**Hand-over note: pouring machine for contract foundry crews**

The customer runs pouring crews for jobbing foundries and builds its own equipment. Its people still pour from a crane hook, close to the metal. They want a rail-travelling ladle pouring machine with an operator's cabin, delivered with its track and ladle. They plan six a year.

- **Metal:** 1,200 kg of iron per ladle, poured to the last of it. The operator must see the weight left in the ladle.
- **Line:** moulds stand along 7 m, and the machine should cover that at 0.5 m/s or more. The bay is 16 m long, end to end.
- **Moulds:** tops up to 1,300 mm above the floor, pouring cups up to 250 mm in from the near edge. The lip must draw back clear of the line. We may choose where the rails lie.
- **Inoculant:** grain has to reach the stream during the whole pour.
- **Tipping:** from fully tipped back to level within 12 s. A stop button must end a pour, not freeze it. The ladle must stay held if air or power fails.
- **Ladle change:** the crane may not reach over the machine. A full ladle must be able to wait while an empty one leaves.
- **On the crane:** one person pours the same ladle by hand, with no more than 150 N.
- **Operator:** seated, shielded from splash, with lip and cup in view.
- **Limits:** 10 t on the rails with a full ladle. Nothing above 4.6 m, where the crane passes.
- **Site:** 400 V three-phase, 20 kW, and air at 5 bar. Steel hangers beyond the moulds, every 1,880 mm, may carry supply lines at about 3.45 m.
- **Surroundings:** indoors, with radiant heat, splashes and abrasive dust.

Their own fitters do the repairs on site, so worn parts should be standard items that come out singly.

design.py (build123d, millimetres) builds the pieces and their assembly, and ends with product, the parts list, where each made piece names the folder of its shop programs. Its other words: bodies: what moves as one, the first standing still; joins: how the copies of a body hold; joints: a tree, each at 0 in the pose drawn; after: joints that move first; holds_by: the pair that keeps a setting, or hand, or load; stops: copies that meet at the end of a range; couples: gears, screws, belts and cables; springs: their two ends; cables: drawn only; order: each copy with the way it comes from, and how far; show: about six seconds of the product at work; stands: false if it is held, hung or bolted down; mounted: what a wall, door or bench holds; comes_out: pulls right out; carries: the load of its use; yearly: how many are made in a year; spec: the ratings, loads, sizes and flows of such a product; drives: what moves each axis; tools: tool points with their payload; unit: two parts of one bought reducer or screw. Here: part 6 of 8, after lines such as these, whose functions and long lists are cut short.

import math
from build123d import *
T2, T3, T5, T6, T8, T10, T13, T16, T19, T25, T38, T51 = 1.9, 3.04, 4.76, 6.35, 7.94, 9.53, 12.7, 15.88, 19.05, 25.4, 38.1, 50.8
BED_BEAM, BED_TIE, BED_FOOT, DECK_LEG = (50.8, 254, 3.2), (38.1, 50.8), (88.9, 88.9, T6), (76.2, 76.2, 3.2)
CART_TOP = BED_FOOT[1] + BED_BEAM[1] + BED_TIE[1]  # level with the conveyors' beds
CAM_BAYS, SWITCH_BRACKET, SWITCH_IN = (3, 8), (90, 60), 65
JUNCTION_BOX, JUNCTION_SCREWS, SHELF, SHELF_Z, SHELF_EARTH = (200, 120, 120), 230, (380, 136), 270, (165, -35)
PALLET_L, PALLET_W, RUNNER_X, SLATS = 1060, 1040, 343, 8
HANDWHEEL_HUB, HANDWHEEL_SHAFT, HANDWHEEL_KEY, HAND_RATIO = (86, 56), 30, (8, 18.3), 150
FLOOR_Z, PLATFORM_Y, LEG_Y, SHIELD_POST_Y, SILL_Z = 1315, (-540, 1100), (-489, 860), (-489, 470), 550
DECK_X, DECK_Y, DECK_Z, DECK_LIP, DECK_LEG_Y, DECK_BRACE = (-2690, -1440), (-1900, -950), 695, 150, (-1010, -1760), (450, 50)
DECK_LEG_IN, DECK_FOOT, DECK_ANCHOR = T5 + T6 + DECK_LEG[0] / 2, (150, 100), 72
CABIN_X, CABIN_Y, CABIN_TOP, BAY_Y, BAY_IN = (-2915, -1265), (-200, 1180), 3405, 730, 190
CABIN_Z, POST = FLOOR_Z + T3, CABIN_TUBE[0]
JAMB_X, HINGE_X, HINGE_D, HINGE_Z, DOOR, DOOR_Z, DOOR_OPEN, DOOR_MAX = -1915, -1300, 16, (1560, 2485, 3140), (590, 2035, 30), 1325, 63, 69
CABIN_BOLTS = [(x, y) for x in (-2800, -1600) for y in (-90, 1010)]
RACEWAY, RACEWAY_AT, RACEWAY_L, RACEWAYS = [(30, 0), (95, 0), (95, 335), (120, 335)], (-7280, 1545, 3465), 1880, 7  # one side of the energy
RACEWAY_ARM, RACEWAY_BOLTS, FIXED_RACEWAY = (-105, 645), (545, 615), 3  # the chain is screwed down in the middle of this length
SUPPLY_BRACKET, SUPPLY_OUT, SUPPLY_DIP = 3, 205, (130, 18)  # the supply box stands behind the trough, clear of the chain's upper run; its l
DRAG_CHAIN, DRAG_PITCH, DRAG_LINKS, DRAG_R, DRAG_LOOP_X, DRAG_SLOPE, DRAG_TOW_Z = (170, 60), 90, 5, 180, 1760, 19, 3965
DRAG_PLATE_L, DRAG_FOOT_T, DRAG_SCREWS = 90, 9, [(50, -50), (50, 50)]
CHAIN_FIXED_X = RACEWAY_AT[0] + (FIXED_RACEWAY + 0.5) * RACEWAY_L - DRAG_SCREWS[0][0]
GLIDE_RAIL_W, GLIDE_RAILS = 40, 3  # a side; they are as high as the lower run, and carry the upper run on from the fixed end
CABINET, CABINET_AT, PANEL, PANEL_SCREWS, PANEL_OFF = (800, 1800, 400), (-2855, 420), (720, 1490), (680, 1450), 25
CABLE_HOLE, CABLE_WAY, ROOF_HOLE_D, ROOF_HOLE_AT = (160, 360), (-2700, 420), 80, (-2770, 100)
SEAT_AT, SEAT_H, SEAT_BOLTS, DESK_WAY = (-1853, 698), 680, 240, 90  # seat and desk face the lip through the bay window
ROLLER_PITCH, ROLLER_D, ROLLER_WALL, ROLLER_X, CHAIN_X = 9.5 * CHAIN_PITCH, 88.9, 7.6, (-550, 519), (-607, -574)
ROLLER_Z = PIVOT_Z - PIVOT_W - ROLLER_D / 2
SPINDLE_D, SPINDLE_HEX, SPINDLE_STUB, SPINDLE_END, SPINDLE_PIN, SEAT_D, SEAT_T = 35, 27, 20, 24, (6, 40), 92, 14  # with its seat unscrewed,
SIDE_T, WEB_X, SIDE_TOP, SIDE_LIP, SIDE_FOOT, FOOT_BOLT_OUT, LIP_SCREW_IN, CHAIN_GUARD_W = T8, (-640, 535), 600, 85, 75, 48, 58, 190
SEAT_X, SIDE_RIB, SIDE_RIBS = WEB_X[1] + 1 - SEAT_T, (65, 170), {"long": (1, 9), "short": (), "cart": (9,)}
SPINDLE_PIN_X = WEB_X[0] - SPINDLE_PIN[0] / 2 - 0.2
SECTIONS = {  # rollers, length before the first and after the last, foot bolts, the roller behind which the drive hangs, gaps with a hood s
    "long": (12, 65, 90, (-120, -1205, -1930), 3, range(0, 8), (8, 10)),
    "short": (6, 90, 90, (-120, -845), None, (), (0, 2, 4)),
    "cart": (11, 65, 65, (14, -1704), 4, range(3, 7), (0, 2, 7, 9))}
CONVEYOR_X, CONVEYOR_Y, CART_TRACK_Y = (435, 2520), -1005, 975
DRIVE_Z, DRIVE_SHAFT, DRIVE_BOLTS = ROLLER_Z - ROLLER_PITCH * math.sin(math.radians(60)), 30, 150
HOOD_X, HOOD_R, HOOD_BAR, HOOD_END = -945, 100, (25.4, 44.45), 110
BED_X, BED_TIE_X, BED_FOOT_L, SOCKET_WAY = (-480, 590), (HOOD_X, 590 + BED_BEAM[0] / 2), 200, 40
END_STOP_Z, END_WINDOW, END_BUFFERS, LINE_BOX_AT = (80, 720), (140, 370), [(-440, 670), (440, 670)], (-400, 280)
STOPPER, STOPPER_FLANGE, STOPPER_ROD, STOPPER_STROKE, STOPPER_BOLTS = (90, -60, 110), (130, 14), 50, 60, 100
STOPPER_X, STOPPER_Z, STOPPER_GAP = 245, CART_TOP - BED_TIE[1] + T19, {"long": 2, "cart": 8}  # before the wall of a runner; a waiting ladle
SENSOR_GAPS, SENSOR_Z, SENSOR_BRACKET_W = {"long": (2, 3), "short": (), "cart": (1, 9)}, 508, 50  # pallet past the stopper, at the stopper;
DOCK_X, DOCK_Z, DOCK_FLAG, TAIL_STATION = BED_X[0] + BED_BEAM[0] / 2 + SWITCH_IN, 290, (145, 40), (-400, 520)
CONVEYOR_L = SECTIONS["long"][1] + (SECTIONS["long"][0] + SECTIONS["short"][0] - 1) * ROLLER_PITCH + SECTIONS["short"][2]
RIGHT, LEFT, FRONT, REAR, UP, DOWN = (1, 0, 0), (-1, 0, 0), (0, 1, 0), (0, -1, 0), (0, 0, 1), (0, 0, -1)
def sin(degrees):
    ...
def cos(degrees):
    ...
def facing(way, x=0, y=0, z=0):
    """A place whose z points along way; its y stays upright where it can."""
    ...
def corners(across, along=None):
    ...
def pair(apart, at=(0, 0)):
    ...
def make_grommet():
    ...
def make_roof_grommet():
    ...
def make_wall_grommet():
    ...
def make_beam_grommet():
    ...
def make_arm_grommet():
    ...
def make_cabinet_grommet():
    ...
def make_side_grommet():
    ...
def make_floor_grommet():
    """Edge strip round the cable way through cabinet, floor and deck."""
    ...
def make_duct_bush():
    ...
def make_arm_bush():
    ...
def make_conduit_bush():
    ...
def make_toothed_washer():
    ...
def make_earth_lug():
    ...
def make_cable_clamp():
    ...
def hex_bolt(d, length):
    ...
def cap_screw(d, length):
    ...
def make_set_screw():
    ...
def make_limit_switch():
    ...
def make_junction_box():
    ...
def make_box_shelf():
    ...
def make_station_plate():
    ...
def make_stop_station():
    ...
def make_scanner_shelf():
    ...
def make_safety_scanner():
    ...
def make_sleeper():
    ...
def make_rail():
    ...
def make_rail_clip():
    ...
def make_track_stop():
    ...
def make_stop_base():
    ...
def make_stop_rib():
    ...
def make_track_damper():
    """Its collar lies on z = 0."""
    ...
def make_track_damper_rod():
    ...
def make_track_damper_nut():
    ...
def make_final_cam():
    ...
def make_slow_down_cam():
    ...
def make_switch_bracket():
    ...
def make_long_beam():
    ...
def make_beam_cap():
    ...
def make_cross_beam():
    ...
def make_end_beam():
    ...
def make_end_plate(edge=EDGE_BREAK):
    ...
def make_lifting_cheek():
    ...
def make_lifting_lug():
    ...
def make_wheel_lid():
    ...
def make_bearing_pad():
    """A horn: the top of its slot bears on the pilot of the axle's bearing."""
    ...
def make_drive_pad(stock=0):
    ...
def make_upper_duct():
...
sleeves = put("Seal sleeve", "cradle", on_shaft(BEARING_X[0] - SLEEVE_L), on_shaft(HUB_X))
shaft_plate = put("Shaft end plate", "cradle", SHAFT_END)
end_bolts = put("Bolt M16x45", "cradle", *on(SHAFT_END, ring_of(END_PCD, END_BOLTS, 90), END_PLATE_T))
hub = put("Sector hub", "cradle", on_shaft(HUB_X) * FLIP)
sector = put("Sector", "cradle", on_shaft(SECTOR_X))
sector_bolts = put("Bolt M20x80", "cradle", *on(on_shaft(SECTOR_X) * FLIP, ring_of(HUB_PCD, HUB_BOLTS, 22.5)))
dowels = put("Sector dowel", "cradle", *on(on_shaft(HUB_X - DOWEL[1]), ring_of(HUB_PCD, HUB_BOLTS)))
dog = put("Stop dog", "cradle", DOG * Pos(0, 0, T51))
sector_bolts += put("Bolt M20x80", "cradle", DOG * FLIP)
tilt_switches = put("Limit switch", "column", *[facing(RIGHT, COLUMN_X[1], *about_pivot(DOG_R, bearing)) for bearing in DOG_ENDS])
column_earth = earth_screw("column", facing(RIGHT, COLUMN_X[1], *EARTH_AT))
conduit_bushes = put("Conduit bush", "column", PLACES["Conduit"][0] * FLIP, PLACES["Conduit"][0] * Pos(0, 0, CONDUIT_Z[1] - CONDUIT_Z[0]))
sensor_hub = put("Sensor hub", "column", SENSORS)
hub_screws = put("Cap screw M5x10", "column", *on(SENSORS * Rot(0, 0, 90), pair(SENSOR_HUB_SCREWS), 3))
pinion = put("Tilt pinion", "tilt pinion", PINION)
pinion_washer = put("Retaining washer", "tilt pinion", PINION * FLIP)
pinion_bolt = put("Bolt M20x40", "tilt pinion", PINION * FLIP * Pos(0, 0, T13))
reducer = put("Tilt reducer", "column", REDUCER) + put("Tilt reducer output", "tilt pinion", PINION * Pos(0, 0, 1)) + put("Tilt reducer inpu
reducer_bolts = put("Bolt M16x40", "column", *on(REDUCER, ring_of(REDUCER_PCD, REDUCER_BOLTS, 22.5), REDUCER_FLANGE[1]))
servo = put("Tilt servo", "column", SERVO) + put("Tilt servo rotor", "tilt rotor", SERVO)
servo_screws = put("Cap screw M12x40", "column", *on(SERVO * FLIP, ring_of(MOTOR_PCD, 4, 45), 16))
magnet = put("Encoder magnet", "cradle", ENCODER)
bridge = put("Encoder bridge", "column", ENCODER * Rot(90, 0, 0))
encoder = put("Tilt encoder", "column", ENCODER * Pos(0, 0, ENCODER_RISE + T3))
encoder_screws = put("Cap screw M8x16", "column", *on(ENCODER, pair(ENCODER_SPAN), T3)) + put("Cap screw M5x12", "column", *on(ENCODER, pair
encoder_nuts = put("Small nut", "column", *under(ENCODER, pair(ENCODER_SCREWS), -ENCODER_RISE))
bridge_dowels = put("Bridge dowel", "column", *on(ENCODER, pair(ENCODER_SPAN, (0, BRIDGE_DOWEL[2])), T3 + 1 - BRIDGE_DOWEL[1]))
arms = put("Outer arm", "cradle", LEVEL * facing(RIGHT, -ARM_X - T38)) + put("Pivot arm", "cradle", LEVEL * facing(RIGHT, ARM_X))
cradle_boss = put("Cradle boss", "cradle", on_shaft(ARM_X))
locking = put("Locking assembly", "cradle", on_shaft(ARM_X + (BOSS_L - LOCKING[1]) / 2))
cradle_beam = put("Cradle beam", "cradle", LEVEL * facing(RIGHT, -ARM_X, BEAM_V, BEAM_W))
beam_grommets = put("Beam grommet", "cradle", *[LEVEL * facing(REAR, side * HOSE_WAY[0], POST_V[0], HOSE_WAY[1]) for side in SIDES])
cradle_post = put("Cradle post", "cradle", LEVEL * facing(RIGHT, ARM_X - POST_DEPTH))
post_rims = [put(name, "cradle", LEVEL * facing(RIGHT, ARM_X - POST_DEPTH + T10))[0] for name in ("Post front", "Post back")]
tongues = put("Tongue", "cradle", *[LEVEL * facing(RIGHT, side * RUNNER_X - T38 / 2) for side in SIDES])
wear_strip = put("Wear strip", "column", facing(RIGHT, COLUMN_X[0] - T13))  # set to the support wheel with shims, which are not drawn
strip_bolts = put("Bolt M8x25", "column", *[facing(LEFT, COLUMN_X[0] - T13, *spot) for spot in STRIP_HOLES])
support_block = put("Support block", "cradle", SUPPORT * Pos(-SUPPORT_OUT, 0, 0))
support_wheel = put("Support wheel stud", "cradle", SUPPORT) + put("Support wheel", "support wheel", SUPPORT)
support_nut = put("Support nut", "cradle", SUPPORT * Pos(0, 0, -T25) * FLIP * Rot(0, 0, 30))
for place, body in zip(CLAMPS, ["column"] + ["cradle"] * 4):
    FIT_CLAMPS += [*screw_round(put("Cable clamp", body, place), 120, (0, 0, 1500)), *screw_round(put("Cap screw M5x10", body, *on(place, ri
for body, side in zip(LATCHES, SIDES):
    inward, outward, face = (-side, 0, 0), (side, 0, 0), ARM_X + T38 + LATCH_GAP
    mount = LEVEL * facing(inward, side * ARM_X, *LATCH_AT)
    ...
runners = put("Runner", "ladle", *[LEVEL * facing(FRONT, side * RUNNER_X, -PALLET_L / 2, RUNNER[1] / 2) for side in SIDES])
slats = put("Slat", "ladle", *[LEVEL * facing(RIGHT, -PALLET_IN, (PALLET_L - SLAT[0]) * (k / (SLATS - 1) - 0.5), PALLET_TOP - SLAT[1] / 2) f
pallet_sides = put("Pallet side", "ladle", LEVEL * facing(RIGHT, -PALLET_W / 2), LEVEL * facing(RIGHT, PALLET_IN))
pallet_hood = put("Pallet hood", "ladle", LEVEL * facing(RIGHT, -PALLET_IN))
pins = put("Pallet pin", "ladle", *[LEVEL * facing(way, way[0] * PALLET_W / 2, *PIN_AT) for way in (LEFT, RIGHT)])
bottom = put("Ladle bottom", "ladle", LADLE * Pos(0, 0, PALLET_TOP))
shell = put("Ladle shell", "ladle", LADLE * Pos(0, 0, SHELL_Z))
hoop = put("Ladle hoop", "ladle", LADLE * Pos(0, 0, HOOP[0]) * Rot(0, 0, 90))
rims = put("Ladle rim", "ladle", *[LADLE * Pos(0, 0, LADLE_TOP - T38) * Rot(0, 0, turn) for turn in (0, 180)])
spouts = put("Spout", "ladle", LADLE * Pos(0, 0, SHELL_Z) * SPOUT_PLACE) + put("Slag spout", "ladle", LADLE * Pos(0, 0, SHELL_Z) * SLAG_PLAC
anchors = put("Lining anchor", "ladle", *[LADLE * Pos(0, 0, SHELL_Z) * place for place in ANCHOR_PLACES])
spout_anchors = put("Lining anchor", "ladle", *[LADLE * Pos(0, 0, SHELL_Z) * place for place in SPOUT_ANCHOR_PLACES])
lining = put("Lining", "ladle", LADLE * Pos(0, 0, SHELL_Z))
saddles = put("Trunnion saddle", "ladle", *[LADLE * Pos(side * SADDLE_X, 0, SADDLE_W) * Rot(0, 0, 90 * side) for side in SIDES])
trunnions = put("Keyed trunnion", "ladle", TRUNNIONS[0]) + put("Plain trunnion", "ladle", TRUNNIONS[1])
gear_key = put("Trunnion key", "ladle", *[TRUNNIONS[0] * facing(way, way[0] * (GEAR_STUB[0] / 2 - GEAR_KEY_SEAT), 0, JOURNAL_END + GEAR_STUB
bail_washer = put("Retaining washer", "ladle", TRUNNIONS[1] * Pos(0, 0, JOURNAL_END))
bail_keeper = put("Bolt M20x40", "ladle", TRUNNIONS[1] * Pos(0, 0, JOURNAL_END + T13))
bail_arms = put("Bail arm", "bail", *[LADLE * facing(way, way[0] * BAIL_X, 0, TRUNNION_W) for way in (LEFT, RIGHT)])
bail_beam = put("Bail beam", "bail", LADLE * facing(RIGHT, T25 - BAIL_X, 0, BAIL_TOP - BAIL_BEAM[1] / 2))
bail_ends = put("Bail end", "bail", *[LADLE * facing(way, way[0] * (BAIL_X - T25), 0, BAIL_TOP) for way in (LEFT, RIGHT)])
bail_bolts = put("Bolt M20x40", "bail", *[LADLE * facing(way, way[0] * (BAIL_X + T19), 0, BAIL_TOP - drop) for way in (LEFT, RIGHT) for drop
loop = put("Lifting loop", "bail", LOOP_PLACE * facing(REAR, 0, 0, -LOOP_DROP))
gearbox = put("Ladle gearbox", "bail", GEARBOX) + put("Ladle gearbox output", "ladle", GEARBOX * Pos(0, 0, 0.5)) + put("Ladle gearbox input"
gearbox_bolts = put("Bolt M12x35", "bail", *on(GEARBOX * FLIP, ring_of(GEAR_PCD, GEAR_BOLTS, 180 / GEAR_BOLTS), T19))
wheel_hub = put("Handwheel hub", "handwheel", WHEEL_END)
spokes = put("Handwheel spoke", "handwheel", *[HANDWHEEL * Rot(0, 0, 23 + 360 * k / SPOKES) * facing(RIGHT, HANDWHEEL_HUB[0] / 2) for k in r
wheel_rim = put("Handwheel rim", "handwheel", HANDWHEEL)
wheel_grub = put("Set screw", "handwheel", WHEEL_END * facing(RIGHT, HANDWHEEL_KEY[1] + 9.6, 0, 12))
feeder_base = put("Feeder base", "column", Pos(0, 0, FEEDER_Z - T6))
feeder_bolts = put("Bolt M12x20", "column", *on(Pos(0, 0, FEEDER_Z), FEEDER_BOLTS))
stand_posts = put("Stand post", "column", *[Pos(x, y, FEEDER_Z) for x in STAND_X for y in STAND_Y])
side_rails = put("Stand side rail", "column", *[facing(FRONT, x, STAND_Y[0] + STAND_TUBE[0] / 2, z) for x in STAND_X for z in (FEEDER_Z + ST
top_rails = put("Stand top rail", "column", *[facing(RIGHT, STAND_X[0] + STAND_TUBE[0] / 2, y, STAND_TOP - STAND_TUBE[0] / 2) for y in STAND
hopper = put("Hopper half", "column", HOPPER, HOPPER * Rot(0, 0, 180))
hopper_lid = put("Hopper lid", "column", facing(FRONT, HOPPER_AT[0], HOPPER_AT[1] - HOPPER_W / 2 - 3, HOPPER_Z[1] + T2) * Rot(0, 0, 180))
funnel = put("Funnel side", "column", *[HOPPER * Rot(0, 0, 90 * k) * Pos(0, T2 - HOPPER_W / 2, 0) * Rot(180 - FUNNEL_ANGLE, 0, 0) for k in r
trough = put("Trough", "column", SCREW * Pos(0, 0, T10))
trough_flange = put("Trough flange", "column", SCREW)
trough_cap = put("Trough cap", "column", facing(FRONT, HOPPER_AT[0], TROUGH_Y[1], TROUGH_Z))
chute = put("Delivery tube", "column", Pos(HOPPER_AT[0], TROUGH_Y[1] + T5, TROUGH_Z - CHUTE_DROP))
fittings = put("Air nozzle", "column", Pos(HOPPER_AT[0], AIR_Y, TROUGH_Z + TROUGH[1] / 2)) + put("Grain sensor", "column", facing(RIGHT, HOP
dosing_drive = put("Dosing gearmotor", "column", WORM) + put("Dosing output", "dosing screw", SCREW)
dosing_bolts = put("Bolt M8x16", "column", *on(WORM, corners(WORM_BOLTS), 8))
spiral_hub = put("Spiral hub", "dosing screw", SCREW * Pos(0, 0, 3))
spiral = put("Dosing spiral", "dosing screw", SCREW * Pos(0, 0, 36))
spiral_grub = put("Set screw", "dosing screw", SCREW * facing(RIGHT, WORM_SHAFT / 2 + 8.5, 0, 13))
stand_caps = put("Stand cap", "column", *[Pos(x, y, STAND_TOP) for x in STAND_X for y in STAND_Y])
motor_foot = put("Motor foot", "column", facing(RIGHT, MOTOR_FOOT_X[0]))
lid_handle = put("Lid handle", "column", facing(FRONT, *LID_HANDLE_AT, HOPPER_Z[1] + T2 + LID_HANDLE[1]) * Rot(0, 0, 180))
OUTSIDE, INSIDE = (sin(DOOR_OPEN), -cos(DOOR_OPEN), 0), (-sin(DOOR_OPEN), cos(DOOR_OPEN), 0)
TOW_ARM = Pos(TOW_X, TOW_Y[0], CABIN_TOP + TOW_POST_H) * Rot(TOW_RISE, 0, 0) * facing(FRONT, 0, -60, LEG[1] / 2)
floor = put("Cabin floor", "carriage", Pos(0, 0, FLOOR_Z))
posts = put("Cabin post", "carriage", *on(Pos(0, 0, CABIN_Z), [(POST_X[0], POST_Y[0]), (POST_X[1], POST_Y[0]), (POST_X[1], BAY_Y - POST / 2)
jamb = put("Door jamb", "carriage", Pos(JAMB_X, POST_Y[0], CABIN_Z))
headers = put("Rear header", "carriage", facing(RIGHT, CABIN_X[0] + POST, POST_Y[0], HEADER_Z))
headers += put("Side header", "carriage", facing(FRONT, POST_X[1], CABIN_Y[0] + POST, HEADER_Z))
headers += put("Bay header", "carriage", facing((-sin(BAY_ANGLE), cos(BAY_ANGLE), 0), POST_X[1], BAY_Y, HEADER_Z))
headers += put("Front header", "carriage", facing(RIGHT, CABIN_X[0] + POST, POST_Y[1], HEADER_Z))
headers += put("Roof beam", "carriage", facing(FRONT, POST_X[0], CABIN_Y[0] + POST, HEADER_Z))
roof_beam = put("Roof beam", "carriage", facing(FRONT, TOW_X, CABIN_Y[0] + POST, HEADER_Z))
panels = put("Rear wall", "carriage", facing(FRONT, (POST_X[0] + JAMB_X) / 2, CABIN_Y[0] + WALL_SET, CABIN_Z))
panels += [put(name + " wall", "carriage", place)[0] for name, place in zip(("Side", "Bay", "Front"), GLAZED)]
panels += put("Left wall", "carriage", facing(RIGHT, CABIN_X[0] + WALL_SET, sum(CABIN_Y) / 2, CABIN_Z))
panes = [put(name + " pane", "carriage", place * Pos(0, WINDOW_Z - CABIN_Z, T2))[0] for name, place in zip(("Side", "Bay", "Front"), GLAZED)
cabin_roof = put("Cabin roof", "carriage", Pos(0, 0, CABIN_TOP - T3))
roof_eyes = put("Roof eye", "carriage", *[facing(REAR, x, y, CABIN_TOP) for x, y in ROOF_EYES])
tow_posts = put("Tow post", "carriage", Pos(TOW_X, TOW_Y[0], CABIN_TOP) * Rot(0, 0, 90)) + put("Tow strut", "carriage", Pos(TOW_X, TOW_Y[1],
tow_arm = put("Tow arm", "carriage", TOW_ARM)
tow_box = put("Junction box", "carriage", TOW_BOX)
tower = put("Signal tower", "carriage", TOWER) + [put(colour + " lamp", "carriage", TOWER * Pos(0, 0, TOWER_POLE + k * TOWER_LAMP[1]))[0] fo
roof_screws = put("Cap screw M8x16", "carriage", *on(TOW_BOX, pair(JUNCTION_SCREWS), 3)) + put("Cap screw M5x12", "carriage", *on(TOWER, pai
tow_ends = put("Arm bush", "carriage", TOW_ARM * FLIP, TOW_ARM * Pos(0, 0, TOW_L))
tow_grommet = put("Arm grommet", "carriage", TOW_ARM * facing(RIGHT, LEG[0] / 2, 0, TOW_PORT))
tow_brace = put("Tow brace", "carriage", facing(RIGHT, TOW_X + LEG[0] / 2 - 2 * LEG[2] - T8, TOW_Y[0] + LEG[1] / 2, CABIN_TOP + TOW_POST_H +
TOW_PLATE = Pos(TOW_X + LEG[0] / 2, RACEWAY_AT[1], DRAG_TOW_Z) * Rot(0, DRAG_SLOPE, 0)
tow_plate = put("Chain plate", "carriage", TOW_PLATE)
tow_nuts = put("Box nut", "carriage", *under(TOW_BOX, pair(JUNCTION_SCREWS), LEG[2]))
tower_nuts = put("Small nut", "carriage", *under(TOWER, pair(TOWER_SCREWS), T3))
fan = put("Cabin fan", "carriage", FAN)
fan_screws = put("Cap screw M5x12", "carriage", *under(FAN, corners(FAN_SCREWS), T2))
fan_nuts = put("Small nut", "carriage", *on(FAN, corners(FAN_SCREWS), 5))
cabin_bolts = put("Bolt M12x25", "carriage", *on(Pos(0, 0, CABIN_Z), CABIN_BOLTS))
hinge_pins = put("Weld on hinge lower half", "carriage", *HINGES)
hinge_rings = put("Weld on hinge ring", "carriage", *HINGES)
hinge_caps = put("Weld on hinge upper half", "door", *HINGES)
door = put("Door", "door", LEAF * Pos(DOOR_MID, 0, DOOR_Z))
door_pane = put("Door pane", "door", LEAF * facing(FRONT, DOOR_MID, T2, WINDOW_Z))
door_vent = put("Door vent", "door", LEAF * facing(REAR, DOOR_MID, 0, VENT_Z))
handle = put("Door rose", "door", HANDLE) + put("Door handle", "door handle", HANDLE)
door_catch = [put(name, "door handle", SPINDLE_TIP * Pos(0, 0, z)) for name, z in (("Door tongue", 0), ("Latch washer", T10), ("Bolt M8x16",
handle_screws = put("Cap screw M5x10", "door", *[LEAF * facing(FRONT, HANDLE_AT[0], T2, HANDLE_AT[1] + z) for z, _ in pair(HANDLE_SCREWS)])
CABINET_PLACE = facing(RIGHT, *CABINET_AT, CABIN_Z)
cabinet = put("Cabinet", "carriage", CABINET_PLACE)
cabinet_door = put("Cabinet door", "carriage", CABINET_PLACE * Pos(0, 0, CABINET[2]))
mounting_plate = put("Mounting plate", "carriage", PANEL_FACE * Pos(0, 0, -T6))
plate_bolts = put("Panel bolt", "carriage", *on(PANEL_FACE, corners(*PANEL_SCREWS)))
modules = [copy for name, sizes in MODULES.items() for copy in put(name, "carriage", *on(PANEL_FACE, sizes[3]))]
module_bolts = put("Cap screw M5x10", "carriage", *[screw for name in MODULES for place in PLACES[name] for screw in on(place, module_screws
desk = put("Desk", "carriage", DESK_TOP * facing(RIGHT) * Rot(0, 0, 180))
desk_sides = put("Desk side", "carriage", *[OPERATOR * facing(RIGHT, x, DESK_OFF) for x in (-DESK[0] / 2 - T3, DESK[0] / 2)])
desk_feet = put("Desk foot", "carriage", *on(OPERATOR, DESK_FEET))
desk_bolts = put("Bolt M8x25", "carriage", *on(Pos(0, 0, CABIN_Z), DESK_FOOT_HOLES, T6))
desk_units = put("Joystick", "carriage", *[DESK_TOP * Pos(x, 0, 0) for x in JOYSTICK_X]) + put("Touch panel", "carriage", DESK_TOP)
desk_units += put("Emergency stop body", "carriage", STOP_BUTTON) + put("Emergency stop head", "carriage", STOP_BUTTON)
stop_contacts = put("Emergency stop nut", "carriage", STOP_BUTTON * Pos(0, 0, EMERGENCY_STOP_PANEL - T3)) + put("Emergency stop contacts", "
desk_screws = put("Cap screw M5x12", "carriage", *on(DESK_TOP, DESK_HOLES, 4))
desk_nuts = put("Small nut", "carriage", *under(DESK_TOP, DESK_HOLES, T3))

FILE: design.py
seat = put("Seat", "carriage", OPERATOR)
seat_bolts = put("Bolt M12x25", "carriage", *on(Pos(0, 0, CABIN_Z), SEAT_HOLES, 6))
cabinet_bolts = put("Bolt M12x25", "carriage", *on(Pos(0, 0, CABIN_Z), CABINET_HOLES, 2))
roof_grommet = put("Roof grommet", "carriage", Pos(*ROOF_HOLE_AT, CABIN_TOP))
cabinet_grommets = put("Cabinet grommet", "carriage", Pos(*ROOF_HOLE_AT, CABIN_Z + CABINET[1])) + put("Side grommet", "carriage", CABINET_PLACE * facing(RIGHT, CABINET[0] / 2, DESK_WAY, CABINET[2] - 100))
floor_grommet = put("Floor grommet", "carriage", Pos(*CABLE_WAY, FLOOR_Z - T5))
deck_nuts = put("Deck nut", "carriage", *[Pos(x, y, FLOOR_Z - T5) * FLIP for x, y in CABIN_BOLTS + SEAT_HOLES + CABINET_HOLES])
deck_nuts += put("Box nut", "carriage", *under(Pos(0, 0, FLOOR_Z), DESK_FOOT_HOLES, T5))
BY_DOOR, BY_WINDOW = (0, -2600, 0), (0, 2000, 0)
weld(desk_sides, desk_feet, desk)
LAND_CABIN = [*aside("cabin", [
    step(floor), step(posts + jamb, UP), *[step([header], UP) for header in headers], step(roof_beam, UP), *[step([panel], way) for panel, way in zip(panels, (REAR, RIGHT, RIGHT, FRONT, LEFT))],
    step(cabin_roof, UP), step(roof_eyes + tow_posts, UP), step(tow_arm, UP), step(tow_brace + tow_plate, RIGHT), step(hinge_pins, REAR)], UP, 2500),
    {"group": "cabinet", "steps": [step(cabinet), *aside("panel", [step(mounting_plate), step(modules, RIGHT), *screw_in(module_bolts)], RIGHT, 500), *screw_in(plate_bolts + cabinet_grommets)]},
    along(["@cabinet"], (0, -150, 0), (1050, 0, 0), BY_DOOR),
    *screw_round(cabinet_bolts[::2], 60, (900, 0, 0), BY_DOOR), *screw_round(cabinet_bolts[1::2], 60, (0, -200, 0), (900, 0, 0), BY_DOOR), along(cabinet_door, (30, 0, 0), (0, -150, 0), (750, 0, 0), BY_DOOR),
    *screw_round(cabin_bolts[:2], 1450, (600, 0, 0), BY_WINDOW), *screw_round(cabin_bolts[2:], 1450, (-200, 0, 0), BY_WINDOW),
    step(roof_grommet, UP), along(floor_grommet, (0, 0, -300), BY_WINDOW),
    *screw_round(fan, 400, (0, 0, -400), BY_WINDOW), *screw_in(fan_screws), *screw_round(fan_nuts, 400, (0, 0, -400), BY_WINDOW),
    step(tow_box, RIGHT), step(tower, UP), *screw_in(roof_screws, 30), *screw_round(tow_nuts, 30, TOW_ARM.z_axis.direction * 500), *screw_round(tower_nuts, 600, (700, 0, 0), BY_WINDOW),
    *screw_in(panes + tow_ends + tow_grommet, 100),
    {"group": "desk", "steps": [step(desk), step(desk_sides, DOWN), step(desk_feet, DOWN), step(desk_units, UP), *screw_in(desk_screws + desk_nuts), *[step([part], DOWN, 100) for part in stop_contacts]]},
    along(["@desk"], (0, 0, 20), (-57, 0, 0), BY_DOOR), *screw_round(desk_bolts, 100, OPERATOR.y_axis.direction * -150, (0, -400, 0), (100, 0, 0), BY_DOOR),
    along(seat, (0, 0, 20), (0, -450, 0), (273, 0, 0), BY_DOOR), *screw_round(seat_bolts, 60, (0, -500, 0), (200, 0, 0), BY_DOOR), *screw_round(deck_nuts, 300, (0, 2000, 0)),
    {"group": "door", "steps": [step(door), step(hinge_caps, (cos(DOOR_OPEN), sin(DOOR_OPEN), 0)), step(door_vent, OUTSIDE), step(door_pane, INSIDE), step(handle, OUTSIDE), *screw_in(handle_screws),
                                *[step(part, INSIDE, 30) for part in door_catch]]},
    step(hinge_rings, UP, 100), along(["@door"], (0, 0, 40), (-300, -600, 0))]

# ---- energy chain
RACEWAY_X = [RACEWAY_AT[0] + k * RACEWAY_L for k in range(RACEWAYS + 1)]
SUPPLY_X, SUPPLY_Y = RACEWAY_X[SUPPLY_BRACKET], RACEWAY_AT[1] + SUPPLY_OUT
SUPPLY_BOX, FIXED_PLATE = Pos(SUPPLY_X, SUPPLY_Y, RACEWAY_AT[2] + T6), Pos(CHAIN_FIXED_X, RACEWAY_AT[1], RACEWAY_AT[2] - T8)
FIXED_END, TOW_END = FIXED_PLATE * Pos(0, 0, T8 + T2), TOW_PLATE * Pos(0, 0, T8)
trough_brackets = put("Trough bracket", "floor", *[facing(FRONT, x, RACEWAY_AT[1], RACEWAY_AT[2] - BED_TIE[0] / 2) for x in RACEWAY_X])
far_troughs = put("Chain trough", "floor", *[facing(RIGHT, x, *RACEWAY_AT[1:]) for x in RACEWAY_X[:-1]])
near_troughs = put("Chain trough", "floor", *[facing(LEFT, x, *RACEWAY_AT[1:]) for x in RACEWAY_X[1:]])
supply_plates = put("Box shelf", "floor", SUPPLY_BOX) + put("Chain plate", "floor", FIXED_PLATE)
supply_box = put("Junction box", "floor", SUPPLY_BOX)
supply_screws = put("Cap screw M8x16", "floor", *on(SUPPLY_BOX, pair(JUNCTION_SCREWS), 3))
LAY_TROUGH = []
for name, troughs, side in (("far side", far_troughs, 1), ("near side", near_troughs, -1)):
    glide_rails = put("Glide rail", "floor", *[FIXED_END * facing(RIGHT, -(k + 0.5) * RACEWAY_L, side * (RACEWAY[1][0] - T2), DRAG_CHAIN[1] / 2) * Rot(0, 0, 90 * side) for k in range(GLIDE_RAILS)])
    railed = troughs[FIXED_RACEWAY::-1]
    weld(glide_rails, railed[:-1], railed[1:])  # each bridges a joint of the trough; stitched along the toe and in the groove at the wall, under the gliding face
    weld(troughs, trough_brackets[:-1], trough_brackets[1:])
    weld(supply_plates[1:], railed[:1])
    LAY_TROUGH += [*aside(name, [step(railed), step(glide_rails, (0, -side, 0))], UP), step(troughs[FIXED_RACEWAY + 1:], UP)]
weld(supply_plates[:1], [trough_brackets[SUPPLY_BRACKET]])
HANG_CHAIN = aside("chain trough", [step(trough_brackets), *LAY_TROUGH, step(supply_plates[:1], UP, 400), step(supply_plates[1:], DOWN), step(supply_box, UP, 400), *screw_in(supply_screws, 400)], FRONT, 1500)
for body, end, screw in (("floor", FIXED_END, "Cap screw M8x20"), ("carriage", TOW_END, "Cap screw M8x16")):
    HANG_CHAIN += [*screw_in(put("Chain end", body, end), 400), *screw_in(put(screw, body, *on(end, DRAG_SCREWS, DRAG_FOOT_T)), 400)]

# ---- roller tracks
ROLLER_JOINTS, CHAIN_DRIVES, STOPPER_DRIVES = [], [], []


def hinge(name, parent, place, axis, **more):
    return {"name": name, "type": "hinge", "on": parent, "moves": name, "at": list(place.position), "axis": list(axis), **more}


def roller_track(name, body, start, kinds):
    """Books a track of one or more sections with its drive, and gives the steps that build it."""
    closing, rollers, drive = [], [], SECTIONS[kinds[0]][4]
    gate, lift = start * Pos(STOPPER_X, -gaps([STOPPER_GAP[kinds[0]]])[0], STOPPER_Z), name + " stopper"
    stopper = put("Stopper", body, gate) + put("Stopper rod", lift, gate)
    steps = [step(stopper, UP), *screw_in(put("Bolt M12x35", body, *on(gate, corners(STOPPER_BOLTS), STOPPER_FLANGE[1])))]
    ROLLER_JOINTS.append({**hinge(lift, body, gate, UP, range=[0, STOPPER_STROKE]), "type": "slide"})
    STOPPER_DRIVES.append({"joint": lift, "by": stopper, "rated": 150, "peak": 790, "speed": 200})  # up by its spring, down by 5 bar
    for kind in kinds:
        count, _, _, feet, _, hood, guard = SECTIONS[kind]
        here, title = start * Pos(0, -len(rollers) * ROLLER_PITCH, 0), kind.capitalize()
        screw_line = here * Pos(WEB_X[0] + LIP_SCREW_IN, 0, SIDE_TOP + T3)
        units, seats, keeps = [], [], []
        for k in range(count):
            axis, joint = here * facing(RIGHT, 0, -k * ROLLER_PITCH, ROLLER_Z), f"{name} {len(rollers) + 1}"
            rollers.append((joint, put("Roller", joint, axis)[0], axis))
            units += [rollers[-1][1], *put("Roller spindle", body, axis)]
            seats += put("Spindle seat", body, axis * Pos(0, 0, SEAT_X))
            keeps += put("Spindle pin", body, axis * facing(FRONT, 0, -SPINDLE_PIN[1] / 2, SPINDLE_PIN_X))
            ROLLER_JOINTS.append(hinge(joint, body, axis, RIGHT))
        bolts = put("Bolt M12x25", body, *on(here, [(x + side * FOOT_BOLT_OUT, y) for x, side in zip(WEB_X, SIDES) for y in feet], CART_TOP + SIDE_T))
        idler = put(title + " idler side", body, here * facing(REAR, WEB_X[1], 0, CART_TOP))
        sensed = on(here, [(RUNNER_X, -z) for z in gaps(SENSOR_GAPS[kind])], SENSOR_Z)
        fit_idler = [step(idler, RIGHT)]
        if sensed:
            ribs = put("Side rib", body, *[here * facing(REAR, WEB_X[1], -z, CART_TOP + SIDE_T) for z in gaps(SIDE_RIBS[kind])])
            brackets = put("Sensor bracket", body, *sensed)
            weld(idler, ribs, brackets)
            fit_idler = aside(f"{name} idler side", [step(idler), step(ribs, RIGHT), step(brackets, LEFT), *screw_in(put("Limit switch", body, *[place * FLIP for place in sensed]))], RIGHT)
        join("press", keeps, units[1::2])  # drawn sprung together
        steps += [*aside(f"{name} {kind}", [step(put(title + " chain side", body, here * facing(REAR, WEB_X[0], 0, CART_TOP))), step(units, RIGHT, 100), step(keeps, UP, 150),
                                            *fit_idler, step(seats, RIGHT, 80)], UP), *screw_in(bolts)]
        closing += [step(put(title + " guard", body, here * Pos(WEB_X[0], 0, SIDE_TOP)), UP), *screw_in(put("Bolt M8x16", body, *on(screw_line, [(0, -z) for z in gaps(guard)])))]
        if hood:
            closing += [step(put(title + " hood bar", body, screw_line * facing(REAR, 0, 0, HOOD_BAR[1] / 2)), UP), step(put(title + " hood", body, screw_line * facing(REAR, 0, 0, HOOD_BAR[1] + T3)), UP),
                        *screw_in(put("Bolt M8x60", body, *on(screw_line, [(0, -z) for z in gaps(hood)], HOOD_BAR[1] + T3)), 80)]
    mount = start * Pos(WEB_X[0], -gaps([drive])[0], DRIVE_Z)
    tip = mount * facing(LEFT, CHAIN_X[1] + 12 - WEB_X[0])
    motor, sprocket = put("Roller gearmotor", body, mount) + put("Roller output", name, tip), put("Drive sprocket", name, tip)
    grub = put("Set screw", name, tip * facing(RIGHT, HANDWHEEL_KEY[1] + 9.6, 0, CHAIN_X[1] - WEB_X[0]))
    ROLLER_JOINTS.append(hinge(name, body, tip, RIGHT))
    chains = []
    for k in [*range(drive, -1, -1), *range(drive + 1, len(rollers))]:  # each roller is driven from its neighbour on the side of the drive
        joint, roller, axis = rollers[k]
        source, turn = {drive: ((name, sprocket[0]), 240), drive + 1: ((name, sprocket[0]), 300)}.get(k) or ((rollers[k + 1], 180) if k < drive else (rollers[k - 1], 0))
        chains += put("Roller chain", body, axis * Pos(0, 0, CHAIN_X[k % 2]) * Rot(0, 0, turn))
        CHAIN_DRIVES.append({"follows": joint, "drive": source[0], "between": [roller, source[1]], "belt": chains[-1]})
    return [*steps, *aside(name + " drive", [step(motor), step(sprocket, RIGHT, 100), *screw_in(grub)], LEFT, 200),
            *screw_in(put("Bolt M12x25", body, *on(mount, [(-FOOT_BOLT_OUT, y) for y, _ in pair(DRIVE_BOLTS)], CART_TOP + SIDE_T - DRIVE_Z))), {"put": chains, "in_place": "wound"}, *closing]


FIT_ROLLERS = roller_track("cart rollers", "carriage", Pos(0, CART_TRACK_Y, 0), ["cart"])
CONVEYORS = ("full conveyor", "empty conveyor")
CONVEYOR_TAIL = CONVEYOR_Y + SECTIONS["long"][1] - CONVEYOR_L
TIE_Y = [CONVEYOR_Y + y for y in SECTIONS["long"][3]] + [CONVEYOR_Y - SECTIONS["long"][0] * ROLLER_PITCH + y for y in SECTIONS["short"][3]]
SET_CONVEYORS, bed_feet = [], []
for name, x in zip(CONVEYORS, CONVEYOR_X):
    feet = put("Bed foot", "floor", *[facing(way, x + a, y, BED_FOOT[1] / 2) for a, way in zip(BED_X, (LEFT, RIGHT)) for y in TIE_Y[::2]])
    beams = put("Bed beam", "floor", *[facing(FRONT, x + a, CONVEYOR_TAIL, BED_FOOT[1] + BED_BEAM[1] / 2) for a in BED_X])
    bed_ties = put("Bed tie", "floor", *[facing(RIGHT, x + BED_TIE_X[0], y, CART_TOP - BED_TIE[1] / 2) for y in TIE_Y])
    end_stop = put("End stop", "floor", facing(REAR, x, CONVEYOR_TAIL))
    end_buffers = put("Buffer", "floor", *on(facing(FRONT, x, CONVEYOR_TAIL), END_BUFFERS)) + put("Buffer nut", "floor", *on(facing(REAR, x, CONVEYOR_TAIL), END_BUFFERS, T19))
    line_box = facing(REAR, x + LINE_BOX_AT[0], CONVEYOR_TAIL - T19, LINE_BOX_AT[1])
    wiring = [step(put("Conveyor starter", "floor", line_box), REAR), *screw_in(put("Cap screw M8x16", "floor", *on(line_box, pair(JUNCTION_SCREWS), 3)))]
    mouth_plate, fit_mouth_stop = stop_station("floor", facing(LEFT, x + BED_TIE_X[0], TIE_Y[0], CART_TOP))
    tail_plate, fit_tail_stop = stop_station("floor", facing(REAR, x + TAIL_STATION[0], CONVEYOR_TAIL - T19, TAIL_STATION[1]))
    stopper_plate = put("Stopper plate", "floor", Pos(x + STOPPER_X, CONVEYOR_Y - gaps([STOPPER_GAP["long"]])[0], STOPPER_Z))
    dock_bracket = put("Switch bracket", "floor", facing(FRONT, x + DOCK_X - SWITCH_IN, CONVEYOR_TAIL + CONVEYOR_L - T6, DOCK_Z))
    wiring += [*fit_mouth_stop, *fit_tail_stop, *screw_in(put("Safety switch", "floor", facing(REAR, x + DOCK_X, CONVEYOR_TAIL + CONVEYOR_L - T6, DOCK_Z)))]
    weld(mouth_plate + tail_plate + dock_bracket, bed_ties[:1] + end_stop + beams[:1])
    bed_caps = put("Bed cap", "floor", *[place * Pos(0, 0, CONVEYOR_L) for place in PLACES["Bed beam"][-2:]])
    bed_caps += put("Bed fascia", "floor", facing(RIGHT, x + BED_TIE_X[1], CONVEYOR_TAIL, CART_TOP))
    weld(bed_caps[:2], beams)
    weld(bed_caps[2:], bed_ties + beams[1:])
    weld(beams, feet, end_stop, stopper_plate)
    weld(bed_ties, beams[:1], beams[1:])
    bed_feet += feet
    SET_CONVEYORS += aside(name, [step(feet), step(beams, UP), step(bed_ties + stopper_plate, UP), step(end_stop, REAR), step(dock_bracket, FRONT), *screw_in(bed_caps + mouth_plate + tail_plate),
                                  *roller_track(name, "floor", Pos(x, CONVEYOR_Y, 0), ["long", "short"]), *screw_in(end_buffers), *wiring], REAR)

step_deck = put("Step deck", "floor", facing(FRONT, sum(DECK_X) / 2, DECK_Y[0], DECK_Z) * Rot(0, 0, 180))
deck_legs = put("Deck leg", "floor", *[Pos(x - side * DECK_LEG_IN, y, T8) * Rot(0, 0, 90 + 90 * side) for x, side in zip(DECK_X, SIDES) for y in DECK_LEG_Y])
deck_feet = put("Deck foot", "floor", *[place * Pos(0, 0, -T8) for place in PLACES["Deck leg"]])
deck_joists = put("Deck joist", "floor", *[facing(RIGHT, DECK_X[0] + DECK_LEG_IN + DECK_LEG[0] / 2, y, DECK_Z - T5 - POST / 2) for y in DECK_LEG_Y])
deck_braces = put("Deck brace", "floor", *[facing(RIGHT, x - side * (T5 + T6 / 2) - T6 / 2, DECK_LEG_Y[0], 300) * Rot(0, 0, 135) for x, side in zip(DECK_X, SIDES)])
weld(step_deck, deck_legs, deck_braces, deck_joists)
weld(deck_joists, deck_legs[:2], deck_legs[2:])
weld(deck_feet, deck_legs)
weld(deck_braces, deck_legs[::2])
SET_DECK = aside("step deck", [step(step_deck), step(deck_legs, DOWN), step(deck_braces + deck_joists, DOWN, 800), step(deck_feet, DOWN)], REAR)


def copies(piece, shape):
    return [place * shape for place in PLACES[piece]]


if __name__ == "__main__":
    assembly = Compound(children=[
        *copies("Sleeper", make_sleeper()),  # Sleeper
        *copies("Rail", make_rail()),  # Rail
        *copies("Rail clip", make_rail_clip()),  # Rail clip
        *copies("Bolt M16x35", hex_bolt(16, 35)),  # Bolt M16x35
        *copies("Track stop", make_track_stop()),  # Track stop
        *copies("Stop base", make_stop_base()),  # Stop base
        *copies("Stop rib", make_stop_rib()),  # Stop rib
        *copies("Track damper", make_track_damper()),  # Track damper
        *copies("Track damper rod", make_track_damper_rod()),  # Track damper rod
        *copies("Track damper nut", make_track_damper_nut()),  # Track damper nut
        *copies("Slow down cam", make_slow_down_cam()),  # Slow down cam
        *copies("Final cam", make_final_cam()),  # Final cam
        *copies("Long beam", make_long_beam()),  # Long beam
        *copies("End beam", make_end_beam()),  # End beam
        *copies("Cross beam", make_cross_beam()),  # Cross beam
        *copies("End plate", make_end_plate()),  # End plate
        *copies("Lifting lug", make_lifting_lug()),  # Lifting lug
        *copies("Lifting cheek", make_lifting_cheek()),  # Lifting cheek
        *copies("Wheel lid", make_wheel_lid()),  # Wheel lid
        *copies("Bearing pad", make_bearing_pad()),  # Bearing pad
        *copies("Drive pad", make_drive_pad()),  # Drive pad
        *copies("Cable duct", make_cable_duct()),  # Cable duct
        *copies("Upper duct", make_upper_duct()),  # Upper duct
        *copies("Bed packer", make_bed_packer()),  # Bed packer
        *copies("Guide bed", make_guide_bed()),  # Guide bed
        *copies("Guide shoulder", make_guide_shoulder()),  # Guide shoulder
        *copies("Feed stop", make_feed_stop()),  # Feed stop
        *copies("Switch bracket", make_switch_bracket()),  # Switch bracket
        *copies("Limit switch", make_limit_switch()),  # Limit switch
        *copies("Safety switch", make_limit_switch()),  # Safety switch
        *copies("Box shelf", make_box_shelf()),  # Box shelf
        *copies("Scanner shelf", make_scanner_shelf()),  # Scanner shelf
        *copies("Stop station", make_stop_station()),  # Stop station
        *copies("Stop station head", make_emergency_stop_head()),  # Stop station head
        *copies("Station plate", make_station_plate()),  # Station plate
        *copies("Cap screw M5x10", cap_screw(5, 10)),  # Cap screw M5x10
        *copies("Docking flag", make_docking_flag()),  # Docking flag
        *copies("Stopper plate", make_stopper_plate()),  # Stopper plate
        *copies("Platform leg", make_platform_leg()),  # Platform leg
        *copies("Shield post", make_shield_post()),  # Shield post
        *copies("Platform sill", make_platform_sill()),  # Platform sill
        *copies("Platform joist", make_platform_joist()),  # Platform joist
        *copies("Platform beam", make_platform_beam()),  # Platform beam
        *copies("Platform deck", make_platform_deck()),  # Platform deck
        *copies("Screen frame", make_screen_frame()),  # Screen frame
        *copies("Screen mesh", make_screen_mesh()),  # Screen mesh
        *copies("Splash shield", make_splash_shield()),  # Splash shield
        *copies("Stringer", make_stringer()),  # Stringer
        *copies("Tread", make_tread()),  # Tread
        *copies("Handrail", make_handrail()),  # Handrail
        *copies("Baluster", make_baluster()),  # Baluster
        *copies("Knee rail", make_knee_rail()),  # Knee rail
        *copies("Stair rail", make_stair_rail()),  # Stair rail
        *copies("Gusset", make_gusset()),  # Gusset
        *copies("Beam cap", make_beam_cap()),  # Beam cap
        *copies("Joist cap", make_joist_cap()),  # Joist cap
        *copies("Post cap", make_post_cap()),  # Post cap
        *copies("Railing cap", make_railing_cap()),  # Railing cap
        *copies("Grommet", make_grommet()),  # Grommet
        *copies("Travel gearmotor", make_travel_gearmotor()),  # Travel gearmotor
        *copies("Travel output", make_travel_output()),  # Travel output
        *copies("Axle", make_axle()),  # Axle
        *copies("Wheel", make_wheel()),  # Wheel
        *copies("Axle bearing housing", make_axle_bearing_housing()),  # Axle bearing housing
        *copies("Axle bearing insert", make_axle_bearing_insert()),  # Axle bearing insert
        *copies("Rail scraper", make_rail_scraper()),  # Rail scraper
        *copies("Bolt M12x25", hex_bolt(12, 25)),  # Bolt M12x25
        *copies("Junction box", make_junction_box()),  # Junction box
        *copies("Earth lug", make_earth_lug()),  # Earth lug
        *copies("Toothed washer", make_toothed_washer()),  # Toothed washer
        *copies("Bolt M8x16", hex_bolt(8, 16)),  # Bolt M8x16
        *copies("Duct bush", make_duct_bush()),  # Duct bush
        *copies("Cap screw M8x16", cap_screw(8, 16)),  # Cap screw M8x16
        *copies("Safety scanner", make_safety_scanner()),  # Safety scanner
        *copies("Feed gearmotor", make_feed_gearmotor()),  # Feed gearmotor
        *copies("Feed output", make_feed_output()),  # Feed output
        *copies("Feed pinion", make_feed_pinion()),  # Feed pinion
        *copies("Set screw", make_set_screw()),  # Set screw
        *copies("Guide rail", make_guide_rail()),  # Guide rail
        *copies("Cap screw M12x40", cap_screw(12, 40)),  # Cap screw M12x40
        *copies("Guide block", make_guide_block()),  # Guide block
        *copies("Upper cart", make_upper_cart()),  # Upper cart
        *copies("Bolt M12x55", hex_bolt(12, 55)),  # Bolt M12x55
        *copies("Rack", make_rack()),  # Rack
        *copies("Rack shim", make_rack_shim()),  # Rack shim
        *copies("Cell pedestal", make_cell_pedestal()),  # Cell pedestal
        *copies("Load cell", make_load_cell()),  # Load cell
        *copies("Bolt M24x80", hex_bolt(24, 80)),  # Bolt M24x80
        *copies("Cell link", make_cell_link()),  # Cell link
        *copies("Load spacer", make_load_spacer()),  # Load spacer
        *copies("Link nut", make_link_nut()),  # Link nut
        *copies("Keeper post", make_keeper_post()),  # Keeper post
        *copies("Check strap", make_check_strap()),  # Check strap
        *copies("Strap shim", make_strap_shim()),  # Strap shim
        *copies("Bolt M20x40", hex_bolt(20, 40)),  # Bolt M20x40
        *copies("Keeper", make_keeper()),  # Keeper
        *copies("Bolt M20x100", hex_bolt(20, 100)),  # Bolt M20x100
        *copies("Summing box", make_summing_box()),  # Summing box
        *copies("Summing box lid", make_summing_box_lid()),  # Summing box lid
        *copies("Summing board", make_summing_board()),  # Summing board

        *copies("Cap screw M3x8", cap_screw(3, 8)),  # Cap screw M3x8
        *copies("Column base", make_column_base()),  # Column base
        *copies("Inner wall", make_inner_wall()),  # Inner wall
        *copies("Outer wall", make_outer_wall()),  # Outer wall
        *copies("Column tie", make_column_tie()),  # Column tie
        *copies("Column front", make_column_front()),  # Column front
        *copies("Guard cheek", make_guard_cheek()),  # Guard cheek
        *copies("Guard rim", make_guard_rim()),  # Guard rim
        *copies("Column roof", make_column_roof()),  # Column roof
        *copies("Foot plate", make_foot_plate()),  # Foot plate
        *copies("Flare", make_flare()),  # Flare
        *copies("Conduit", make_conduit()),  # Conduit
        *copies("Tilt stop", make_tilt_stop()),  # Tilt stop
        *copies("Column cover", make_column_cover()),  # Column cover
        *copies("Skirt", make_skirt()),  # Skirt
        *copies("Apron", make_apron()),  # Apron
        *copies("Apron top", make_apron_top()),  # Apron top
        *copies("Cell cover", make_cell_cover()),  # Cell cover
        *copies("Wall grommet", make_wall_grommet()),  # Wall grommet
        *copies("Cell cover side", make_cell_cover_side()),  # Cell cover side
        *copies("Rating plate", make_rating_plate()),  # Rating plate
        *copies("Bearing housing", make_bearing_housing()),  # Bearing housing
        *copies("Bearing cap", make_bearing_cap()),  # Bearing cap
        *copies("Pivot bearing outer", make_pivot_bearing_outer()),  # Pivot bearing outer
        *copies("Pivot bearing inner", make_pivot_bearing_inner()),  # Pivot bearing inner
        *copies("Pivot seal", make_pivot_seal()),  # Pivot seal
        *copies("Bolt M16x50", hex_bolt(16, 50)),  # Bolt M16x50
        *copies("Pivot shaft", make_pivot_shaft()),  # Pivot shaft
        *copies("Locating ring", make_locating_ring()),  # Locating ring
        *copies("Seal sleeve", make_seal_sleeve()),  # Seal sleeve
        *copies("Shaft end plate", make_shaft_end_plate()),  # Shaft end plate
        *copies("Bolt M16x45", hex_bolt(16, 45)),  # Bolt M16x45
        *copies("Sector hub", make_sector_hub()),  # Sector hub
        *copies("Sector", make_sector()),  # Sector
        *copies("Bolt M20x80", hex_bolt(20, 80)),  # Bolt M20x80
        *copies("Sector dowel", make_sector_dowel()),  # Sector dowel
        *copies("Stop dog", make_stop_dog()),  # Stop dog
        *copies("Conduit bush", make_conduit_bush()),  # Conduit bush
        *copies("Sensor hub", make_sensor_hub()),  # Sensor hub
        *copies("Tilt pinion", make_tilt_pinion()),  # Tilt pinion
        *copies("Retaining washer", make_retaining_washer()),  # Retaining washer
        *copies("Tilt reducer", make_tilt_reducer()),  # Tilt reducer
        *copies("Tilt reducer output", make_tilt_reducer_output()),  # Tilt reducer output
        *copies("Tilt reducer input", make_tilt_reducer_input()),  # Tilt reducer input
        *copies("Bolt M16x40", hex_bolt(16, 40)),  # Bolt M16x40
        *copies("Tilt servo", make_tilt_servo()),  # Tilt servo
        *copies("Tilt servo rotor", make_tilt_servo_rotor()),  # Tilt servo rotor
        *copies("Encoder magnet", make_encoder_magnet()),  # Encoder magnet
        *copies("Encoder bridge", make_encoder_bridge()),  # Encoder bridge
        *copies("Tilt encoder", make_tilt_encoder()),  # Tilt encoder
        *copies("Cap screw M5x12", cap_screw(5, 12)),  # Cap screw M5x12
        *copies("Small nut", make_small_nut()),  # Small nut
        *copies("Bridge dowel", make_bridge_dowel()),  # Bridge dowel
        *copies("Outer arm", make_outer_arm()),  # Outer arm
        *copies("Pivot arm", make_pivot_arm()),  # Pivot arm
        *copies("Cradle boss", make_cradle_boss()),  # Cradle boss
        *copies("Locking assembly", make_locking_assembly()),  # Locking assembly
        *copies("Cradle beam", make_cradle_beam()),  # Cradle beam
        *copies("Beam grommet", make_beam_grommet()),  # Beam grommet
        *copies("Cradle post", make_cradle_post()),  # Cradle post
        *copies("Post front", make_post_front()),  # Post front
        *copies("Post back", make_post_back()),  # Post back
        *copies("Tongue", make_tongue()),  # Tongue
        *copies("Wear strip", make_wear_strip()),  # Wear strip
        *copies("Bolt M8x25", hex_bolt(8, 25)),  # Bolt M8x25
        *copies("Support block", make_support_block()),  # Support block
        *copies("Support wheel stud", make_support_wheel_stud()),  # Support wheel stud
        *copies("Support wheel", make_support_wheel()),  # Support wheel
        *copies("Support nut", make_support_nut()),  # Support nut
        *copies("Cable clamp", make_cable_clamp()),  # Cable clamp
        *copies("Latch actuator", make_latch_actuator()),  # Latch actuator
        *copies("Latch actuator shaft", make_latch_actuator_shaft()),  # Latch actuator shaft
        *copies("Actuator shield", make_actuator_shield()),  # Actuator shield
        *copies("Latch", make_latch()),  # Latch
        *copies("Latch block", make_latch_block()),  # Latch block
        *copies("Latch washer", make_latch_washer()),  # Latch washer
        *copies("Latch spring", make_latch_spring()),  # Latch spring
        *copies("Short spring post", make_short_spring_post()),  # Short spring post
        *copies("Long spring post", make_long_spring_post()),  # Long spring post
        *copies("Runner", make_runner()),  # Runner
        *copies("Slat", make_slat()),  # Slat
        *copies("Pallet side", make_pallet_side()),  # Pallet side
        *copies("Pallet hood", make_pallet_hood()),  # Pallet hood
        *copies("Pallet pin", make_pallet_pin()),  # Pallet pin
        *copies("Ladle bottom", make_ladle_bottom()),  # Ladle bottom
        *copies("Ladle shell", make_ladle_shell()),  # Ladle shell
        *copies("Ladle hoop", make_ladle_hoop()),  # Ladle hoop
        *copies("Ladle rim", make_ladle_rim()),  # Ladle rim
        *copies("Spout", make_spout()),  # Spout
        *copies("Slag spout", make_slag_spout()),  # Slag spout
        *copies("Lining anchor", make_lining_anchor()),  # Lining anchor
        *copies("Lining", make_lining()),  # Lining
        *copies("Trunnion saddle", make_trunnion_saddle()),  # Trunnion saddle
        *copies("Keyed trunnion", make_keyed_trunnion()),  # Keyed trunnion
        *copies("Plain trunnion", make_plain_trunnion()),  # Plain trunnion
        *copies("Trunnion key", make_trunnion_key()),  # Trunnion key
        *copies("Bail arm", make_bail_arm()),  # Bail arm
        *copies("Bail beam", make_bail_beam()),  # Bail beam
        *copies("Bail end", make_bail_end()),  # Bail end
        *copies("Lifting loop", make_lifting_loop()),  # Lifting loop
        *copies("Ladle gearbox", make_ladle_gearbox()),  # Ladle gearbox
        *copies("Ladle gearbox output", make_ladle_gearbox_output()),  # Ladle gearbox output
        *copies("Ladle gearbox input", make_ladle_gearbox_input()),  # Ladle gearbox input
        *copies("Bolt M12x35", hex_bolt(12, 35)),  # Bolt M12x35
        *copies("Handwheel hub", make_handwheel_hub()),  # Handwheel hub
        *copies("Handwheel spoke", make_handwheel_spoke()),  # Handwheel spoke
        *copies("Handwheel rim", make_handwheel_rim()),  # Handwheel rim
        *copies("Feeder base", make_feeder_base()),  # Feeder base
        *copies("Bolt M12x20", hex_bolt(12, 20)),  # Bolt M12x20
        *copies("Stand post", make_stand_post()),  # Stand post
        *copies("Stand side rail", make_stand_side_rail()),  # Stand side rail
        *copies("Stand top rail", make_stand_top_rail()),  # Stand top rail
        *copies("Hopper half", make_hopper_half()),  # Hopper half
        *copies("Hopper lid", make_hopper_lid()),  # Hopper lid
        *copies("Funnel side", make_funnel_side()),  # Funnel side
        *copies("Trough", make_trough()),  # Trough
        *copies("Trough flange", make_trough_flange()),  # Trough flange
        *copies("Trough cap", make_trough_cap()),  # Trough cap
        *copies("Delivery tube", make_delivery_tube()),  # Delivery tube
        *copies("Air nozzle", make_air_nozzle()),  # Air nozzle
        *copies("Grain sensor", make_grain_sensor()),  # Grain sensor
        *copies("Dosing gearmotor", make_dosing_gearmotor()),  # Dosing gearmotor
        *copies("Dosing output", make_dosing_output()),  # Dosing output
        *copies("Spiral hub", make_spiral_hub()),  # Spiral hub
        *copies("Dosing spiral", make_dosing_spiral()),  # Dosing spiral
        *copies("Stand cap", make_stand_cap()),  # Stand cap
        *copies("Motor foot", make_motor_foot()),  # Motor foot
        *copies("Lid handle", make_lid_handle()),  # Lid handle
        *copies("Cabin floor", make_cabin_floor()),  # Cabin floor
        *copies("Cabin post", make_cabin_post()),  # Cabin post
        *copies("Door jamb", make_door_jamb()),  # Door jamb
        *copies("Rear header", make_rear_header()),  # Rear header
        *copies("Side header", make_side_header()),  # Side header
        *copies("Bay header", make_bay_header()),  # Bay header
        *copies("Front header", make_front_header()),  # Front header
        *copies("Roof beam", make_roof_beam()),  # Roof beam
        *copies("Rear wall", make_rear_wall()),  # Rear wall
        *copies("Side wall", make_side_wall()),  # Side wall
        *copies("Bay wall", make_bay_wall()),  # Bay wall
        *copies("Front wall", make_front_wall()),  # Front wall
        *copies("Left wall", make_left_wall()),  # Left wall
        *copies("Side pane", make_side_pane()),  # Side pane
        *copies("Bay pane", make_bay_pane()),  # Bay pane
        *copies("Front pane", make_front_pane()),  # Front pane
        *copies("Cabin roof", make_cabin_roof()),  # Cabin roof
        *copies("Roof eye", make_roof_eye()),  # Roof eye
        *copies("Tow post", make_tow_post()),  # Tow post
        *copies("Tow strut", make_tow_strut()),  # Tow strut
        *copies("Tow arm", make_tow_arm()),  # Tow arm
        *copies("Signal tower", make_signal_tower()),  # Signal tower
        *copies("Red lamp", tower_lamp()),  # Red lamp
        *copies("Green lamp", tower_lamp()),  # Green lamp
        *copies("Amber lamp", tower_lamp()),  # Amber lamp
        *copies("Arm bush", make_arm_bush()),  # Arm bush
        *copies("Arm grommet", make_arm_grommet()),  # Arm grommet
        *copies("Tow brace", make_tow_brace()),  # Tow brace
        *copies("Chain plate", make_chain_plate()),  # Chain plate
        *copies("Box nut", make_box_nut()),  # Box nut
        *copies("Cabin fan", make_cabin_fan()),  # Cabin fan
        *copies("Weld on hinge lower half", make_weld_on_hinge_lower_half()),  # Weld on hinge lower half
        *copies("Weld on hinge ring", make_weld_on_hinge_ring()),  # Weld on hinge ring
        *copies("Weld on hinge upper half", make_weld_on_hinge_upper_half()),  # Weld on hinge upper half
        *copies("Door", make_door()),  # Door
        *copies("Door pane", make_door_pane()),  # Door pane
        *copies("Door vent", make_door_vent()),  # Door vent
        *copies("Door rose", make_door_rose()),  # Door rose
        *copies("Door handle", make_door_handle()),  # Door handle
        *copies("Door tongue", make_door_tongue()),  # Door tongue
        *copies("Cabinet", make_cabinet()),  # Cabinet
        *copies("Cabinet door", make_cabinet_door()),  # Cabinet door
        *copies("Mounting plate", make_mounting_plate()),  # Mounting plate
        *copies("Panel bolt", make_panel_bolt()),  # Panel bolt
        *copies("Main switch", control_module("Main switch")),  # Main switch
        *copies("Contactor", control_module("Contactor")),  # Contactor
        *copies("Safety relay", control_module("Safety relay")),  # Safety relay
        *copies("Power supply", control_module("Power supply")),  # Power supply
        *copies("PLC", control_module("PLC")),  # PLC
        *copies("Weighing amplifier", control_module("Weighing amplifier")),  # Weighing amplifier
        *copies("Tilt drive", control_module("Tilt drive")),  # Tilt drive
        *copies("Feed drive", control_module("Feed drive")),  # Feed drive
        *copies("Travel inverter", control_module("Travel inverter")),  # Travel inverter
        *copies("Small inverter", control_module("Small inverter")),  # Small inverter
        *copies("Valve terminal", control_module("Valve terminal")),  # Valve terminal
        *copies("Control fuses", control_module("Control fuses")),  # Control fuses
        *copies("Drive fuses", control_module("Drive fuses")),  # Drive fuses
        *copies("Braking resistor", control_module("Braking resistor")),  # Braking resistor
        *copies("Earth terminal", control_module("Earth terminal")),  # Earth terminal
        *copies("Desk", make_desk()),  # Desk
        *copies("Desk side", make_desk_side()),  # Desk side
        *copies("Desk foot", make_desk_foot()),  # Desk foot
        *copies("Joystick", make_joystick()),  # Joystick
        *copies("Touch panel", make_touch_panel()),  # Touch panel
        *copies("Emergency stop body", make_emergency_stop_body()),  # Emergency stop body
        *copies("Emergency stop head", make_emergency_stop_head()),  # Emergency stop head
        *copies("Emergency stop nut", make_emergency_stop_nut()),  # Emergency stop nut
        *copies("Emergency stop contacts", make_emergency_stop_contacts()),  # Emergency stop contacts
        *copies("Seat", make_seat()),  # Seat
        *copies("Roof grommet", make_roof_grommet()),  # Roof grommet
        *copies("Cabinet grommet", make_cabinet_grommet()),  # Cabinet grommet
        *copies("Side grommet", make_side_grommet()),  # Side grommet
        *copies("Floor grommet", make_floor_grommet()),  # Floor grommet
        *copies("Deck nut", make_deck_nut()),  # Deck nut
        *copies("Trough bracket", make_trough_bracket()),  # Trough bracket
        *copies("Chain trough", make_chain_trough()),  # Chain trough
        *copies("Glide rail", make_glide_rail()),  # Glide rail
        *copies("Chain end", make_chain_end()),  # Chain end
        *copies("Cap screw M8x20", cap_screw(8, 20)),  # Cap screw M8x20
        *copies("Stopper", make_stopper()),  # Stopper
        *copies("Stopper rod", make_stopper_rod()),  # Stopper rod
        *copies("Roller", make_roller()),  # Roller
        *copies("Roller spindle", make_roller_spindle()),  # Roller spindle
        *copies("Spindle seat", make_spindle_seat()),  # Spindle seat
        *copies("Spindle pin", make_spindle_pin()),  # Spindle pin
        *copies("Cart idler side", make_cart_idler_side()),  # Cart idler side
